Farmers with mid-sized tractors need a replacement exhaust muffler with a rain flap. It stands upright on the engine's exhaust elbow, which alone carries it, and rises through the bonnet in front of the driver. It must quieten a 3.1-litre, 38 kW diesel, keep rain out of the parked engine, and stay bright outdoors without paint. Nobody will open it for servicing, so nothing inside may need renewing, and water must not collect in it.

The elbow ends in a tapered spigot, 44 mm across at its tip and 46 mm across 60 mm lower, where the muffler's mouth comes to rest. An M6 bolt in the spigot's side, 13 to 20 mm above that mouth, must keep the muffler from lifting or turning.

| Need | Target or limit |
|---|---|
| Yearly volume | 3,000 |
| Exhaust gas | 0.06 kg/s, up to 650 °C |
| Noise reduction | at least 15 dB |
| Back pressure at full load | at most 10 kPa |
| Outlet height above the mouth | at least 900 mm |
| Total height, flap in any position | at most 1,250 mm |
| Bonnet passage, first 200 mm | 70 mm across |
| Body width, over everything | at most 125 mm |
| Reach of outlet fittings from the pipe's axis | at most 80 mm |
| Mass | at most 6.5 kg |
| Sideways jolt, running | 3 g |
| Sideways push at the outlet, cold | 200 N |
| Push on the middle of the open flap | 50 N |
| Pressure that starts to lift the flap | at most 0.5 kPa |
| Flap falls shut when the engine stops | on slopes up to 5° |
| Water left after draining upright | at most 10 ml |

**Design reasoning**

**What the elbow has to carry**

The muffler is a mast on a 60 mm socket. At about 5.5 kg, a 3 g jolt is 5.5 × 9.81 × 3 ≈ 160 N, acting about 550 mm above the mouth. The 200 N push acts at the top and is the worse case. The flap has its own problem: light pulses must lift it, yet it must always fall back.

**1. Three chambers in a narrow body**

A simple expansion chamber reduces noise by at most 10 log(1 + ¼(m − 1/m)²), where m is the ratio of body area to pipe area. Even a full 125 mm body on a 44 mm bore has m = 8.1 and peaks at 12 dB, short of 15. So I need chambers in series.

I choose a 100 mm jacket with a 97 mm bore. There m = 4.9, and one chamber peaks at 8 dB. Two baffles, 400 and 745 mm from the mouth, make three chambers about 137, 345 and 110 mm long. Fibre packing would also absorb sound, but in an upright body it gets wet and would need renewing.

**2. No straight path for the pulses**

A perforated tube running right through would cost less back pressure, but pulses could pass straight along it. I split it into two cores and close the lower one with a dish.

- The inlet core has 190 holes of 6 mm, or 5,370 mm², against 1,520 mm² of inlet bore. They open into the lower and middle chambers.
- The ring round the dish offers π(48.5² − 38.5²) ≈ 2,730 mm².
- The outlet core takes gas through its open mouth and 52 holes. Another 78 connect it to the upper chamber.

**3. A double skin, seamed at the ends**

The jacket is 1 mm ferritic stainless 430 over a 0.5 mm liner. The layers rub and damp ringing, which a single 1.5 mm skin would not do. The liner is slit, so it can be squeezed, slid in and released. Its 2 mm slit takes the root of the jacket's weld.

Welding the caps to such thin sheet would risk burn-through and heat marks. Instead both layers hook into the 1.5 mm caps in a double seam with 3 mm of engagement and no gasket.

**4. Pipes braced at two places**

Each pipe is welded into a cap. Its core carries a baffle pressed 0.1 mm tight into the liner, so the cap does not take the tilting load alone. The baffles are not welded to the shell. If the inlet core runs 200 K hotter, it grows 0.3 mm more than the shell over 140 mm, and the baffle can slide.

**5. The taper seat**

The inlet pipe is turned from 50 × 3 mm tube. Its seat follows the spigot, from 46 to 44 mm, with 1.5 mm of wall. Swaging a 1.5 mm tube would save about 0.4 kg and keep a 47 mm bore, but needs a forming die. I accept the weight and the smaller bore. A 15 × 6.8 mm slot takes the M6 bolt.

The weakest pipe section is just above the seat, 47 mm outside and 44 mm inside, with a section modulus of 2,360 mm³. The push gives 200 × 980 / 2,360 ≈ 83 MPa, and the jolt about 34 MPa.

**6. Water has a way down**

The upper cap's 10 mm recess would hold rain, so a 2 mm cone covers it and the seam. Condensate under the cone drains through a 4 mm hole in the cap. The dish has its own hole outside the core, the baffles have rings of holes, and the lower cap has the last one. That hole also leaks gas, but is under 1% of the inlet bore's area.

**7. A flap balanced to fall shut**

The pivot is 48 mm from the outlet pipe's axis and 10.5 mm below its upper end. The 73 g flap's centre of mass lies about 39 mm inboard of the pivot and 11 mm above it, so the flap balances at 74°. A 75° stop would clear the bore, but the flap could stay up. I stop it at 60°, where 0.073 × 9.81 × 9.9 ≈ 7 Nmm still closes it.

Lid, arm and lug are one 2.5 mm sheet. The lug turns on a stainless 303 bush that is 0.5 mm longer in the journal than the lug is thick, so the tightened nut cannot pinch it. The hinge ear is welded to a clamp band, so the flap can be aligned and replaced.

**Making 3,000 a year**

- Jacket and liner: cut flat and rolled. Only the jacket is seam welded.
- Cores: perforated flat, rolled and welded, with plain strips at the seam, ends and baffles.
- Caps and baffles: blanked, drawn and pierced. One cap and one baffle each serve two places.
- Cone: drawn in four steps with one anneal, then pierced.
- Dish: spun and drilled.
- Pipes: sawn. The inlet is also turned, and its slot milled.
- Band, ear and flap: laser cut and tumbled. The band and the flap's lug are bent, and the flap's eye is drilled after bending because it sets the stop.
- Bush: turned from bar.
- Bought, stainless: two M6 × 20 bolts, two all-metal lock nuts and four 18 mm washers.

**Putting it together**

1. Weld a baffle, the dish and the inlet pipe to the inlet core. Weld the other baffle and the outlet pipe to the outlet core.
2. Spring the liner into the jacket and flange both layers together.
3. Press in the inlet group, fit its cap, then do the same at the outlet. Roll the seams and weld the collars.
4. Set the cone in a fixture, since its shoulder stays clear of the seam. Weld its rim and neck, test for leaks and polish.
5. Weld the ear to the band. Fit the pivot bolt, bush, flap, washers and nut, and tighten to 5 Nm.
6. Slide the band on until the lid lies flat on the pipe, tighten it, and check that the flap drops.

**Verdicts and weak spots**

| Target | Verdict |
|---|---|
| Volume | Not shown yet; the welding and seaming hours for 60 a week have to be worked out |
| Gas at 650 °C | To be tested for endurance |
| 15 dB | To be tested; chamber peaks do not simply add |
| 10 kPa | To be tested; one velocity head in the inlet is about 2 kPa |
| Outlet height | Met, 1,040 mm |
| Total height | Met, 1,104 mm with the flap open |
| Bonnet passage | Met, 50 mm pipe; the body starts at 248 mm |
| Body width | Met, 113.4 mm at the cone |
| Reach at the outlet | Met, 68 mm as the flap's tail swings |
| Mass | Met; the pieces add up to about 5.5 kg, above the 5 kg I aimed at |
| 3 g jolt | To be tested hot; 34 MPa in the pipe |
| 200 N push | Met in the pipe, 83 MPa against a yield of at least 205 MPa; the lower cap joint is to be tested |
| 50 N on the flap | Met cold, about 140 MPa in the arm against the same yield; to be tested hot |
| Lift pressure | Met, about 0.33 kPa |
| Rain, engine parked | Met as drawn; the shut lid overhangs the pipe by 6 mm all round, and drips land on the dish, which drains outside the core |
| Shuts on 5° | Met as drawn; of the 14° between stop and balance, a dry pivot and its play leave about 8°. To be tested with a corroded pivot |
| Water | Not shown yet; about 5.5 ml stays in the corner grooves of the caps, baffles and cone, but films on the flat floors come on top. A drained sample must be weighed |
| Elbow and bolt | Fit met; the slot takes bolt centres from 12.1 to 21.1 mm. The tightened bolt head must hold the muffler down, since a slack one lets it rise by up to 8 mm; its torque has to be worked out and tried hot |
| No paint, no servicing | Met for servicing, with no packing or gaskets; the stainless skin needs no paint. Missed for brightness: the polished pipes and jacket will not stay bright. Stainless tints from about 300 °C, and even if the air cooled their walls as well as the gas heats them, full load would bring them to (650 + 20) / 2 = 335 °C; the liner lies tight in the jacket and hardly shields it. How deep the tint gets is to be tested. Before release the buyer must say whether a tinted muffler will do; if not, it needs a vented outer sleeve over pipes and body, and the swaged inlet pipe to make up for its mass: round the body alone, 0.5 mm sheet 124 mm across weighs π × 0.124 × 0.62 × 0.5 × 7.7 ≈ 0.93 kg, of 1 kg to spare. The sleeve's vents, its fixing and how hot it gets itself have still to be worked out, and the model has neither the sleeve nor the swaged pipe. The flap and its clamp would tint even then |

These weaknesses stay open:

- At 60° the lid still overhangs the bore by 6 mm, about 63 mm above the outlet. The back-pressure test must include it.
- A 50 N push on the lid's far edge gives about 260 MPa and may bend the arm. To stay below yield, the arm must be 16 mm wide at its relief, not 12.
- The hardest blows on the stop at idle may come close to the arm's fatigue limit. The first samples must run on an idling engine, and a cracked arm means a wider one.
- Manufacturing scatter can exceed the baffles' 0.1 mm of interference, so some may be slightly loose when cold. The lower cap joint must be tested with the loosest fit.
- The stop angle and the play along the bush will also scatter. Their tolerances have to be worked out, to fit in the 3° between the flap's 8° and the 5° slope.

design.py (build123d, millimetres) builds the pieces and their assembly, and ends with product, the parts list, where each made piece names the folder of its shop programs. Its other words: bodies: what moves as one, the first standing still; joins: how the copies of a body hold; joints: a tree, each at 0 in the pose drawn; holds_by: the pair that keeps a setting, or hand, or load; stops: copies that meet at the end of a range; order: each copy with the way it comes from, and how far; show: about six seconds of the product at work; stands: false if it is held, hung or bolted down; mounted: what a wall, door or bench holds; set: formed after fitting; part_of: the larger machine; yearly: how many are made in a year; spec: the ratings, loads, sizes and flows of such a product.

FILE: design.py
"""Upright stainless tractor muffler with a rain flap."""

from math import asin, degrees, hypot, sqrt

from build123d import *


# Stations (_AT) count along the axis from the inlet mouth.
LENGTH, BODY_AT, BODY_L = 1040, 250, 618
T = 1.5  # the usual sheet and tube wall
SLIP = 0.2  # a side, where one round piece slides over another

# Pipes
PIPE_R = 25
INLET_L, OUTLET_L = 285, 205  # inner ends
INLET_T = 3
MOUTH_R, SEAT_L, SHOULDER_L = 24.5, 60, 8  # the taper bore, 46 at its mouth, seats on the tractor's exhaust elbow
SLOT_L, SLOT_W, SLOT_AT = 15, 6.8, 16.6

# Body: jacket and liner hook into each cap in a double seam.
JACKET_R, JACKET_T = 50, 1
LINER_T = T - JACKET_T  # lies tight in the jacket
LINER_SLIT = 2  # the liner is left unwelded, and the root of the jacket's weld fills its slit
BORE_R = JACKET_R - T
SEAM_R, SEAM_W = JACKET_R + 3 * T, 9
HOOK_R = 1.5 * T
HOOK_L = SEAM_W - T - 2 * HOOK_R
CAP_RECESS, CAP_COLLAR, DRAW_R = 10, 12, 3
WEEP_D, WEEP_R = 4, 37  # the lower cap's hole drains the body, the upper one's the hollow under the cone

# Outlet cone; its heights count from its rim.
CONE_AT, CONE_T, STEP_R = 862, 2, 42.5
CONE_R = SEAM_R + SLIP + CONE_T
SKIRT_H, SHOULDER_H, STEP_H, NECK_H, CONE_H = 13, 17, 29, 41, 48
SKIRT_ROUND, STEP_ROUND, HOLLOW_ROUND = 7, 10, 4
BEAD_R, BEAD_ROUND = 29.5, 4

# Cores; a hole field is (first row's station, rows, row pitch, pitches round the tube).
CORE_R = PIPE_R + SLIP + T
CORE_HOLE, CORE_LAP = 6, 15
INLET_CORE = (INLET_L - CORE_LAP, 595)  # from, to
OUTLET_CORE = (660, LENGTH - OUTLET_L + CORE_LAP)
INLET_FIELDS = [(305, 7, 9, 14), (425, 11, 12, 10)]
OUTLET_FIELDS = [(692, 4, 9, 14), (765, 6, 9, 14)]
BAFFLES_AT = (400, 745)
BAFFLE_TIGHT = 0.1  # on the diameter: pressed into the shell, the baffles brace the pipes without play
BAFFLE_RIM, BAFFLE_COLLAR, BAFFLE_HOLE, BAFFLE_HOLES, BAFFLE_RING_R = 12, 6.5, 6, 20, 37.5
DISH_R, DISH_FLOOR_R, DISH_H = 38.5, 37, 16
DISH_WEEP_R = 31  # outside the core, so that no water runs into the engine

# Clamp; ears and bolts count from the pipe's axis.
BAND_W, BAND_BACK = 26, 0.5  # set back, so that the lid lies on the pipe
BEND_R, BAND_FLAT = 2, 2
CLAMP_BOLT_Y, CLAMP_EAR, CLAMP_GAP, LIP_H, LIP_PLAY = 37, 45.5, 3, 7, 1
EAR_REACH, EAR_RISE = hypot(PIPE_R + T + BEND_R, BAND_FLAT), CLAMP_GAP / 2 + T + BEND_R  # to the centre of an ear's bend
EAR_ROOT = sqrt(EAR_REACH**2 - EAR_RISE**2)
EAR_BEND = 90 - degrees(asin(BAND_FLAT / EAR_REACH) + asin(EAR_RISE / EAR_REACH))
BOLT_D, BOLT_L, BOLT_HOLE, HEX_AF, HEAD_H = 6, 20, 6.6, 10, 4  # ISO 4017 M6
NUT_H, CROWN_H, CROWN_R, PITCH = 6, 1.5, (4.5, 4), 1  # DIN 980 V M6
WASHER_D, WASHER_BORE, WASHER_T = 18, 6.4, 1.6  # ISO 7093 M6; under the heads

# Hinge
PIVOT_Y, LID_X = 48, 10.5  # the pivot, from the pipe's axis and from the lid's underside; forward of the band's middle, for balance
HINGE_T, SWING_PLAY = 2, 1
PIVOT_HOLE = 6.2  # close on the bolt, since the pivot's place sets the stop
BUSH_D, BUSH_FLANGE, JOURNAL_D, JOURNAL_L, BUSH_CHAMFER = 14, 2, 9.2, 3, 0.1

# Flap; its angles count from shut. Upright it balances at 74 degrees, so even dry it falls from its stop on a slope of about 10.
FLAP_T, LID_R, LUG_R, LUG_HOLE = 2.5, 31, 10, 9.5
ARM_ABOVE, ARM_BELOW, TAIL_L, TAIL_BELOW = 9, 17, 15, 9
FLAP_POSE = 52
FLAP_STOP, STOP_LAND = 60, (6, 14)  # the tail lands flat on the ear, from and to so far past the pivot
LUG_ROOT = -FLAP_T  # bent at a radius of one thickness, the lug lies in line with the lid's centre and doesn't cock
RELIEF_R, RELIEF_DEEP = 3.5, 2.5  # a round bend relief beside the lug, where the arm bends most as the flap strikes its stop
RELIEF_W = 2 * sqrt(RELIEF_DEEP * (2 * RELIEF_R - RELIEF_DEEP))
EAR_TOP = (FLAP_T - JOURNAL_L) / 2 - BUSH_FLANGE

AXIS_Z = CONE_R
PIVOT = (PIVOT_Y, LID_X - LENGTH, AXIS_Z)


def wall(line, thickness=T):
    """The section of a sheet that lies to the left of a line."""
    path = Wire(line.edges())
    across = Edge.make_line(path @ 0, path @ 0 + (path % 0).rotate(Axis.Z, 90) * thickness)
    with BuildSketch() as section:
        add(Shell.sweep(across, path).faces())
    return section.sketch


def make_round(line, thickness=T):
    """A round sheet piece from its line of (radius, height)."""
    with BuildPart() as piece:
        with BuildSketch(Plane.XZ):
            add(wall(line, thickness))
        revolve(axis=Axis.Z)
    return piece.part


def make_layer(inside, thickness):
    """One layer of the shell, with a seam hook at each end."""
    hook, end = BORE_R + HOOK_R - inside, T + HOOK_R
    with BuildLine() as line:
        side = Line((inside, BODY_L - end), (inside, end))
        for at, way in ((0, -1), (1, 1)):
            turn = JernArc(side @ at, (0, -way), hook, 180 * way)
            Line(turn @ 1, turn @ 1 + (0, way * HOOK_L))
    return make_round(line.line, thickness)


def make_jacket():
    return make_layer(JACKET_R - JACKET_T, JACKET_T)


def slit(layer):
    with BuildPart() as sleeve:
        add(layer)
        with Locations((BORE_R, 0, BODY_L / 2)):
            Box(BORE_R, LINER_SLIT, 2 * BODY_L, mode=Mode.SUBTRACT)
    return sleeve.part


def make_liner():
    """A slit sleeve that springs out against the jacket."""
    return slit(make_layer(BORE_R, LINER_T))


def cap_line(flange=None):
    """The cap's inner face; before seaming, its rim is a flat flange, wider than the shell's."""
    bore, floor = PIPE_R + SLIP, -CAP_RECESS - T
    with BuildLine() as line:
        pan = FilletPolyline((bore, -CAP_RECESS + CAP_COLLAR), (bore, floor), (BORE_R, floor), (BORE_R, -T - HOOK_R), radius=DRAW_R + T)
        crown = JernArc(pan @ 1, (0, 1), HOOK_R, -90 if flange else -180)
        if flange:
            Line(crown @ 1, crown @ 1 + (flange, 0))
        else:
            side = Line(crown @ 1, crown @ 1 - (0, HOOK_L))
            curl = JernArc(side @ 1, (0, -1), HOOK_R - T, -180)
            Line(curl @ 1, curl @ 1 + (0, HOOK_L))
    return line.line


def make_end_cap(flange=None):
    with BuildPart() as cap:
        add(make_round(cap_line(flange)))
        with Locations((WEEP_R, 0)):
            Hole(WEEP_D / 2)
    return cap.part


def cone_line():
    with BuildLine() as line:
        FilletPolyline((CONE_R, 0), (CONE_R, SKIRT_H), (STEP_R, SHOULDER_H), (STEP_R, STEP_H), (BEAD_R, NECK_H), (BEAD_R, CONE_H), (PIPE_R + SLIP, CONE_H),
                       radius=(SKIRT_ROUND, HOLLOW_ROUND, STEP_ROUND, HOLLOW_ROUND, BEAD_ROUND))
    return line.line


def make_outlet_cone():
    return make_round(cone_line(), CONE_T)


def make_inlet_pipe():
    bore = PIPE_R - INLET_T
    with BuildPart() as pipe:
        with BuildSketch(Plane.XZ):
            Polygon((MOUTH_R, 0), (bore + T, SEAT_L), (PIPE_R, SEAT_L + SHOULDER_L), (PIPE_R, INLET_L), (bore, INLET_L), (bore, SEAT_L), (MOUTH_R - T, 0), align=None)
        revolve(axis=Axis.Z)
        with BuildSketch(Plane.YZ), Locations((0, SLOT_AT)):
            SlotOverall(SLOT_L, SLOT_W, rotation=90)
        extrude(amount=PIPE_R + T, mode=Mode.SUBTRACT)
    return pipe.part


def make_outlet_pipe():
    with BuildPart() as pipe:
        with BuildSketch():
            Circle(PIPE_R)
            Circle(PIPE_R - T, mode=Mode.SUBTRACT)
        extrude(amount=OUTLET_L)
    return pipe.part


def first_hole(pitches):
    """Degrees from the welded seam to the first hole of a field."""
    return 0.75 * 360 / pitches


def make_core(span, fields):
    """A perforated tube; the rows are staggered and leave a land along the seam."""
    start, end = span
    holes = [
        Rot(Z=-first_hole(pitches) - (k + row % 2 / 2) * 360 / pitches) * Pos(CORE_R, 0, at - start + row * pitch) * Rot(Y=90)
        for at, rows, pitch, pitches in fields for row in range(rows) for k in range(pitches - 1)
    ]
    with BuildPart() as core:
        with BuildSketch():
            Circle(CORE_R)
            Circle(CORE_R - T, mode=Mode.SUBTRACT)
        extrude(amount=end - start)
        with Locations(holes):
            Cylinder(CORE_HOLE / 2, 4 * T, mode=Mode.SUBTRACT)
    return core.part


def make_inlet_core():
    return make_core(INLET_CORE, INLET_FIELDS)


def make_outlet_core():
    return make_core(OUTLET_CORE, OUTLET_FIELDS)


def baffle_line():
    collar, rim = CORE_R + SLIP + T, BORE_R + BAFFLE_TIGHT / 2
    with BuildLine() as line:
        FilletPolyline((rim, -BAFFLE_RIM), (rim, 0), (collar, 0), (collar, BAFFLE_COLLAR), radius=(DRAW_R + T, DRAW_R))
    return line.line


def make_baffle():
    with BuildPart() as baffle:
        add(make_round(baffle_line()))
        with PolarLocations(BAFFLE_RING_R, BAFFLE_HOLES):
            Hole(BAFFLE_HOLE / 2)
    return baffle.part


def dish_line():
    with BuildLine() as line:
        FilletPolyline((0, 0), (DISH_FLOOR_R, 0), (DISH_R, DISH_H), radius=DRAW_R + T)
    return line.line


def make_dish():
    """Shuts the inlet core, so that the gas leaves through its holes; what drips in from above runs out beside the core."""
    with BuildPart() as dish:
        add(make_round(dish_line()))
        with Locations((DISH_WEEP_R, 0)):
            Hole(WEEP_D / 2)
    return dish.part


def make_clamp_band():
    """A slit band with two ears; the upper one ends in a lip that covers the gap."""
    lift, lip, turn = (CLAMP_GAP + T) / 2, -CLAMP_EAR - LIP_PLAY - T / 2, BEND_R + T / 2
    with BuildPart() as band:
        with BuildSketch(Plane.YZ):
            with BuildLine():
                ear = FilletPolyline((lip, lift + T / 2 - LIP_H), (lip, lift), (-EAR_ROOT, lift), radius=turn)
                rise = JernArc(ear @ 1, (1, 0), turn, EAR_BEND)
                flat = PolarLine(rise @ 1, BAND_FLAT, direction=rise % 1)
                ring = JernArc(flat @ 1, flat % 1, PIPE_R + T / 2, -180 - 2 * EAR_BEND)
                flat = PolarLine(ring @ 1, BAND_FLAT, direction=ring % 1)
                fall = JernArc(flat @ 1, flat % 1, turn, EAR_BEND)
                Line(fall @ 1, (-CLAMP_EAR, -lift))
            trace(line_width=T)
        extrude(amount=BAND_W / 2, both=True)
        with Locations((0, -CLAMP_BOLT_Y)):
            Hole(BOLT_HOLE / 2)
    return band.part


def hinge_ear_plate():
    """About the pivot: a round that the flap swings clear of, then the land that stops its tail."""
    front, rear, root = LID_X - SWING_PLAY, LID_X - BAND_BACK - BAND_W, sqrt((PIPE_R + T) ** 2 - EAR_TOP**2) - PIVOT_Y
    land = [Vector(LID_X, along).rotate(Axis.Z, FLAP_STOP) for along in STOP_LAND]
    with BuildSketch() as plate:
        with BuildLine():
            arc = CenterArc((0, 0), front, 0, FLAP_STOP)
            Polyline(arc @ 1, *land, (rear, land[1].Y), (rear, root), (front, root), arc @ 0)
        make_face()
        fillet(plate.vertices().group_by(Axis.X)[0].sort_by(Axis.Y)[-1], HINGE_T / 2)
        Circle(PIVOT_HOLE / 2, mode=Mode.SUBTRACT)
    return plate.sketch


def make_hinge_ear():
    with BuildPart() as ear:
        extrude(hinge_ear_plate(), amount=HINGE_T)
    return ear.part


def flap_plate():
    """Lid and arm, about the pivot; the arm's tail runs on past the pivot as the stop."""
    with BuildSketch() as plate:
        with Locations((-PIVOT_Y, 0)):
            Circle(LID_R)
        Polygon((-LUG_R, -ARM_BELOW), (TAIL_L, -TAIL_BELOW), (TAIL_L, LUG_ROOT), (-LUG_R - RELIEF_W, LUG_ROOT), (LID_R - FLAP_T - PIVOT_Y, ARM_ABOVE), (-PIVOT_Y, ARM_ABOVE), (-PIVOT_Y, -ARM_BELOW), align=None)
        fillet([corner for corner in plate.vertices() if abs(corner.Y - LUG_ROOT) > FLAP_T], FLAP_T)
        with Locations((-LUG_R - RELIEF_W / 2, LUG_ROOT - RELIEF_DEEP + RELIEF_R)):
            Circle(RELIEF_R, mode=Mode.SUBTRACT)
    return plate.sketch


def make_flap():
    with BuildPart() as flap:
        with BuildSketch(Plane.YZ.offset(LID_X)):
            add(flap_plate())
        extrude(amount=FLAP_T)
        with BuildLine() as line:
            FilletPolyline((0, 0), (LID_X, 0), (LID_X, -2 * FLAP_T), radius=FLAP_T)
        with BuildSketch(Plane.XZ):
            add(wall(line.line, FLAP_T))
        extrude(amount=LUG_R, both=True)
        with BuildSketch():
            Circle(LUG_R)
            split(bisect_by=Plane.YZ, keep=Keep.BOTTOM)
        extrude(amount=FLAP_T)
        Hole(LUG_HOLE / 2)
    return flap.part


def make_pivot_bush():
    """Takes the nut's clamping force, and leaves the flap free on its journal."""
    with BuildPart() as bush:
        with BuildSketch():
            Circle(BUSH_D / 2)
        extrude(amount=BUSH_FLANGE)
        with BuildSketch(Plane.XY.offset(BUSH_FLANGE)):
            Circle(JOURNAL_D / 2)
        extrude(amount=JOURNAL_L)
        chamfer(bush.edges().filter_by(GeomType.CIRCLE).sort_by(Axis.Z)[-1], BUSH_CHAMFER)
        Hole(PIVOT_HOLE / 2)
    return bush.part


def make_hexagon(height):
    with BuildPart() as hexagon:
        with BuildSketch():
            RegularPolygon(HEX_AF / 2, 6, major_radius=False)
        extrude(amount=height)
        with BuildPart(mode=Mode.INTERSECT) as blank:
            Cylinder(0.58 * HEX_AF, height, align=(Align.CENTER, Align.CENTER, Align.MIN))
            chamfer(blank.edges().filter_by(GeomType.CIRCLE), 0.7)
    return hexagon.part


def make_bolt():
    with BuildPart() as bolt:
        add(make_hexagon(HEAD_H))
        Cylinder(BOLT_D / 2, BOLT_L, align=(Align.CENTER, Align.CENTER, Align.MAX))
        chamfer(bolt.edges().sort_by(Axis.Z)[0], 0.6)
    return bolt.part


def make_nut():
    """All-metal lock nut: its pinched crown grips the thread, hot or cold."""
    with BuildPart() as nut:
        add(make_hexagon(NUT_H - CROWN_H))
        with Locations((0, 0, NUT_H - CROWN_H)):
            Cone(*CROWN_R, CROWN_H, align=(Align.CENTER, Align.CENTER, Align.MIN))
        Hole(BOLT_D / 2)
    return nut.part


def make_washer():
    with BuildPart() as washer:
        Cylinder(WASHER_D / 2, WASHER_T, align=(Align.CENTER, Align.CENTER, Align.MIN))
        Hole(WASHER_BORE / 2)
    return washer.part


def station(at):
    """A place on the axis: x toward the outlet, y toward the hinge."""
    return Location((0, -at, AXIS_Z), (0, 0, -90))


if __name__ == "__main__":
    cap, baffle, bolt, nut, washer = make_end_cap(), make_baffle(), make_bolt(), make_nut(), make_washer()
    up, down, band, ear = Rot(Y=90), Rot(Y=-90), station(LENGTH - BAND_BACK - BAND_W / 2), CLAMP_GAP / 2 + T
    clamp, pivot = band * Pos(Y=-CLAMP_BOLT_Y), station(LENGTH - LID_X) * Pos(Y=PIVOT_Y)
    above = [clamp * Pos(Z=ear), pivot * Pos(Z=EAR_TOP + BUSH_FLANGE + JOURNAL_L)]
    below = [clamp * Pos(Z=-ear) * Rot(X=180), pivot * Pos(Z=EAR_TOP - HINGE_T) * Rot(X=180)]
    assembly = Compound(children=[
        station(BODY_AT) * up * make_jacket(),  # Jacket-1
        station(BODY_AT) * up * make_liner(),  # Liner-1
        station(BODY_AT) * down * cap,  # End cap-1
        station(BODY_AT + BODY_L) * up * cap,  # End cap-2
        station(CONE_AT) * up * make_outlet_cone(),  # Outlet cone-1
        station(0) * up * make_inlet_pipe(),  # Inlet pipe-1
        station(LENGTH - OUTLET_L) * up * make_outlet_pipe(),  # Outlet pipe-1
        station(INLET_CORE[0]) * up * make_inlet_core(),  # Inlet core-1
        station(OUTLET_CORE[0]) * up * make_outlet_core(),  # Outlet core-1
        station(BAFFLES_AT[0]) * up * baffle,  # Baffle-1
        station(BAFFLES_AT[1]) * down * baffle,  # Baffle-2
        station(INLET_CORE[1]) * up * make_dish(),  # Dish-1
        band * make_clamp_band(),  # Clamp band-1
        pivot * Pos(Z=EAR_TOP - HINGE_T) * make_hinge_ear(),  # Hinge ear-1
        pivot * Pos(Z=EAR_TOP) * make_pivot_bush(),  # Pivot bush-1
        pivot * Rot(Z=FLAP_POSE) * make_flap(),  # Flap-1
        *[seat * Pos(Z=WASHER_T) * bolt for seat in below],  # Bolt
        *[seat * washer for seat in above + below],  # Washer
        *[seat * Pos(Z=WASHER_T) * nut for seat in above],  # Nut
    ])

STAINLESS = "stainless steel 430"
CORE_STEEL = STAINLESS
BUSH_STEEL = "stainless steel 303"  # keeps the bolt's clamp at exhaust heat
BRIGHT = {"material": STAINLESS, "finish": "polished stainless steel"}
FITTING = {"material": "stainless steel 304", "finish": "stainless steel"}
UP, DOWN = [0, -1, 0], [0, 1, 0]  # on the tractor
ABOVE, BELOW = [0, 0, 1], [0, 0, -1]

product = {
    "name": "Tractor muffler with rain flap",
    "yearly": 3000,
    "pieces": {
        "Jacket": {"folder": "jacket", **BRIGHT, "set": True},
        "Liner": {"folder": "liner", "material": STAINLESS, "set": True},
        "End cap": {"folder": "end_cap", **BRIGHT, "set": True},
        "Outlet cone": {"folder": "outlet_cone", **BRIGHT},
        "Inlet pipe": {"folder": "inlet_pipe", **BRIGHT},
        "Outlet pipe": {"folder": "outlet_pipe", **BRIGHT},
        "Inlet core": {"folder": "inlet_core", "material": CORE_STEEL},
        "Outlet core": {"folder": "outlet_core", "material": CORE_STEEL},
        "Baffle": {"folder": "baffle", "material": CORE_STEEL},
        "Dish": {"folder": "dish", "material": CORE_STEEL},
        "Clamp band": {"folder": "clamp_band", **BRIGHT},
        "Hinge ear": {"folder": "hinge_ear", **BRIGHT},
        "Flap": {"folder": "flap", "material": STAINLESS, "finish": "stainless steel"},
        "Pivot bush": {"folder": "pivot_bush", "material": BUSH_STEEL},
        "Bolt": {"bought": f"ISO4017 M{BOLT_D}x{BOLT_L}", **FITTING},
        "Washer": {"bought": f"large washer ISO7093 M{BOLT_D}, {WASHER_D} x {WASHER_T}, stainless", **FITTING},
        "Nut": {"bought": f"all-metal lock nut DIN 980 V M{BOLT_D}, stainless, waxed", **FITTING, "threads": [{"male": False, "d": BOLT_D, "pitch": PITCH, "from": [0, 0, 0], "to": [0, 0, NUT_H]}]},
    },
    "bodies": {"muffler": [], "flap": ["Flap-1"]},
    "joins": [
        # MIG, with stainless wire
        ["Baffle-1", "Inlet core-1", "weld"],
        ["Dish-1", "Inlet core-1", "weld"],
        ["Inlet pipe-1", "Inlet core-1", "weld"],
        ["Baffle-2", "Outlet core-1", "weld"],
        ["Outlet pipe-1", "Outlet core-1", "weld"],
        ["End cap-1", "Inlet pipe-1", "weld"],
        ["End cap-2", "Outlet pipe-1", "weld"],
        ["Outlet cone-1", "End cap-2", "weld"],
        ["Outlet cone-1", "Outlet pipe-1", "weld"],
        ["Hinge ear-1", "Clamp band-1", "weld"],  # TIG
        ["Baffle-1", "Liner-1", "press"],
        ["Baffle-2", "Liner-1", "press"],
        # Double seams
        *[[cap, layer, "crimp"] for cap in ("End cap-1", "End cap-2") for layer in ("Jacket-1", "Liner-1")],
        ["Clamp band-1", "Outlet pipe-1", "clamp"],
    ],
    # Gas lifts the flap; upright on the tractor, its weight shuts it.
    "joints": [{"name": "flap", "type": "hinge", "on": "muffler", "moves": "flap", "at": PIVOT, "axis": ABOVE, "range": [-FLAP_POSE, FLAP_STOP - FLAP_POSE], "holds_by": "load"}],
    "stops": [
        {"joint": "flap", "at": -FLAP_POSE, "between": ["Flap-1", "Outlet pipe-1"]},
        {"joint": "flap", "at": FLAP_STOP - FLAP_POSE, "between": ["Flap-1", "Hinge ear-1"]},
    ],
    "order": [
        {"group": "inlet", "steps": [
            {"put": ["Inlet core-1"]},
            {"put": ["Baffle-1"], "from": DOWN, "travel": 145},
            {"put": ["Dish-1"], "from": UP, "travel": 30},
            {"put": ["Inlet pipe-1"], "from": DOWN, "travel": 40},
        ]},
        {"group": "outlet", "steps": [
            {"put": ["Outlet core-1"]},
            {"put": ["Baffle-2"], "from": DOWN, "travel": 110},
            {"put": ["Outlet pipe-1"], "from": UP, "travel": 40},
        ]},
        {"group": "rain flap", "steps": [
            {"put": ["Clamp band-1"]},
            {"put": ["Hinge ear-1"], "from": [1, 0, 0], "travel": 20},
            {"put": ["Washer-4"], "from": BELOW, "travel": 40},
            {"put": ["Bolt-2"], "from": BELOW, "travel": 50},
            {"put": ["Pivot bush-1"], "from": ABOVE, "travel": 40},
            {"put": ["Flap-1"], "from": ABOVE, "travel": 70},
            {"put": ["Washer-2"], "from": ABOVE, "travel": 40},
            {"put": ["Nut-2"], "from": ABOVE, "travel": 40},  # 5 Nm, on the bush
        ]},
        {"put": ["Jacket-1"]},
        {"put": ["Liner-1"], "from": UP, "travel": 650},  # squeezed small, then let go with its slit over the jacket's weld
        {"put": ["@inlet"], "from": DOWN, "travel": 390},  # once both layers are flanged together, which holds the liner
        {"put": ["End cap-1"], "from": DOWN, "travel": 280},
        {"put": ["@outlet"], "from": UP, "travel": 230},
        {"put": ["End cap-2"], "from": UP, "travel": 200},
        {"put": ["Outlet cone-1"], "from": UP, "travel": 200},
        {"put": ["@rain flap"], "from": UP, "travel": 50},
        {"put": ["Washer-3"], "from": BELOW, "travel": 60},
        {"put": ["Bolt-1"], "from": BELOW, "travel": 50},
        {"put": ["Washer-1"], "from": ABOVE, "travel": 40},
        {"put": ["Nut-1"], "from": ABOVE, "travel": 40},  # tightened once the lid lies flat on the pipe
    ],

    "show": [
        {"move": {"flap": -FLAP_POSE}, "seconds": 1},  # engine off
        {"move": {"flap": 20 - FLAP_POSE}, "seconds": 0.6},  # idling
        {"move": {"flap": 8 - FLAP_POSE}, "seconds": 0.4},
        {"move": {"flap": 25 - FLAP_POSE}, "seconds": 0.4},
        {"move": {"flap": FLAP_STOP - FLAP_POSE}, "seconds": 1.2},  # full load
        {"move": {"flap": -FLAP_POSE}, "seconds": 1.4},
        {"move": {"flap": 0}, "seconds": 1},
    ],
    "stands": False,
    "mounted": ["Inlet pipe-1"],
    "part_of": "farm tractor",

    "spec": {
        "grams": 5000,
        "loads": [
            {"on": "Jacket-1", "newtons": 150, "way": [1, 0, 0]},  # a sideways jolt of 3 g
            {"on": "Outlet pipe-1", "newtons": 200, "way": [1, 0, 0]},  # a hand's push
            {"joint": "flap", "newtons": 50},  # a finger, against the stop
        ],
        # The shut flap sheds rain, and is no gas-tight valve.
        "flows": [{"of": "exhaust gas", "bar": 0.07, "in": [0, -SEAT_L, AXIS_Z], "out": [0, 5 - LENGTH, AXIS_Z], "open": {"flap": FLAP_STOP - FLAP_POSE}}],
    },
}
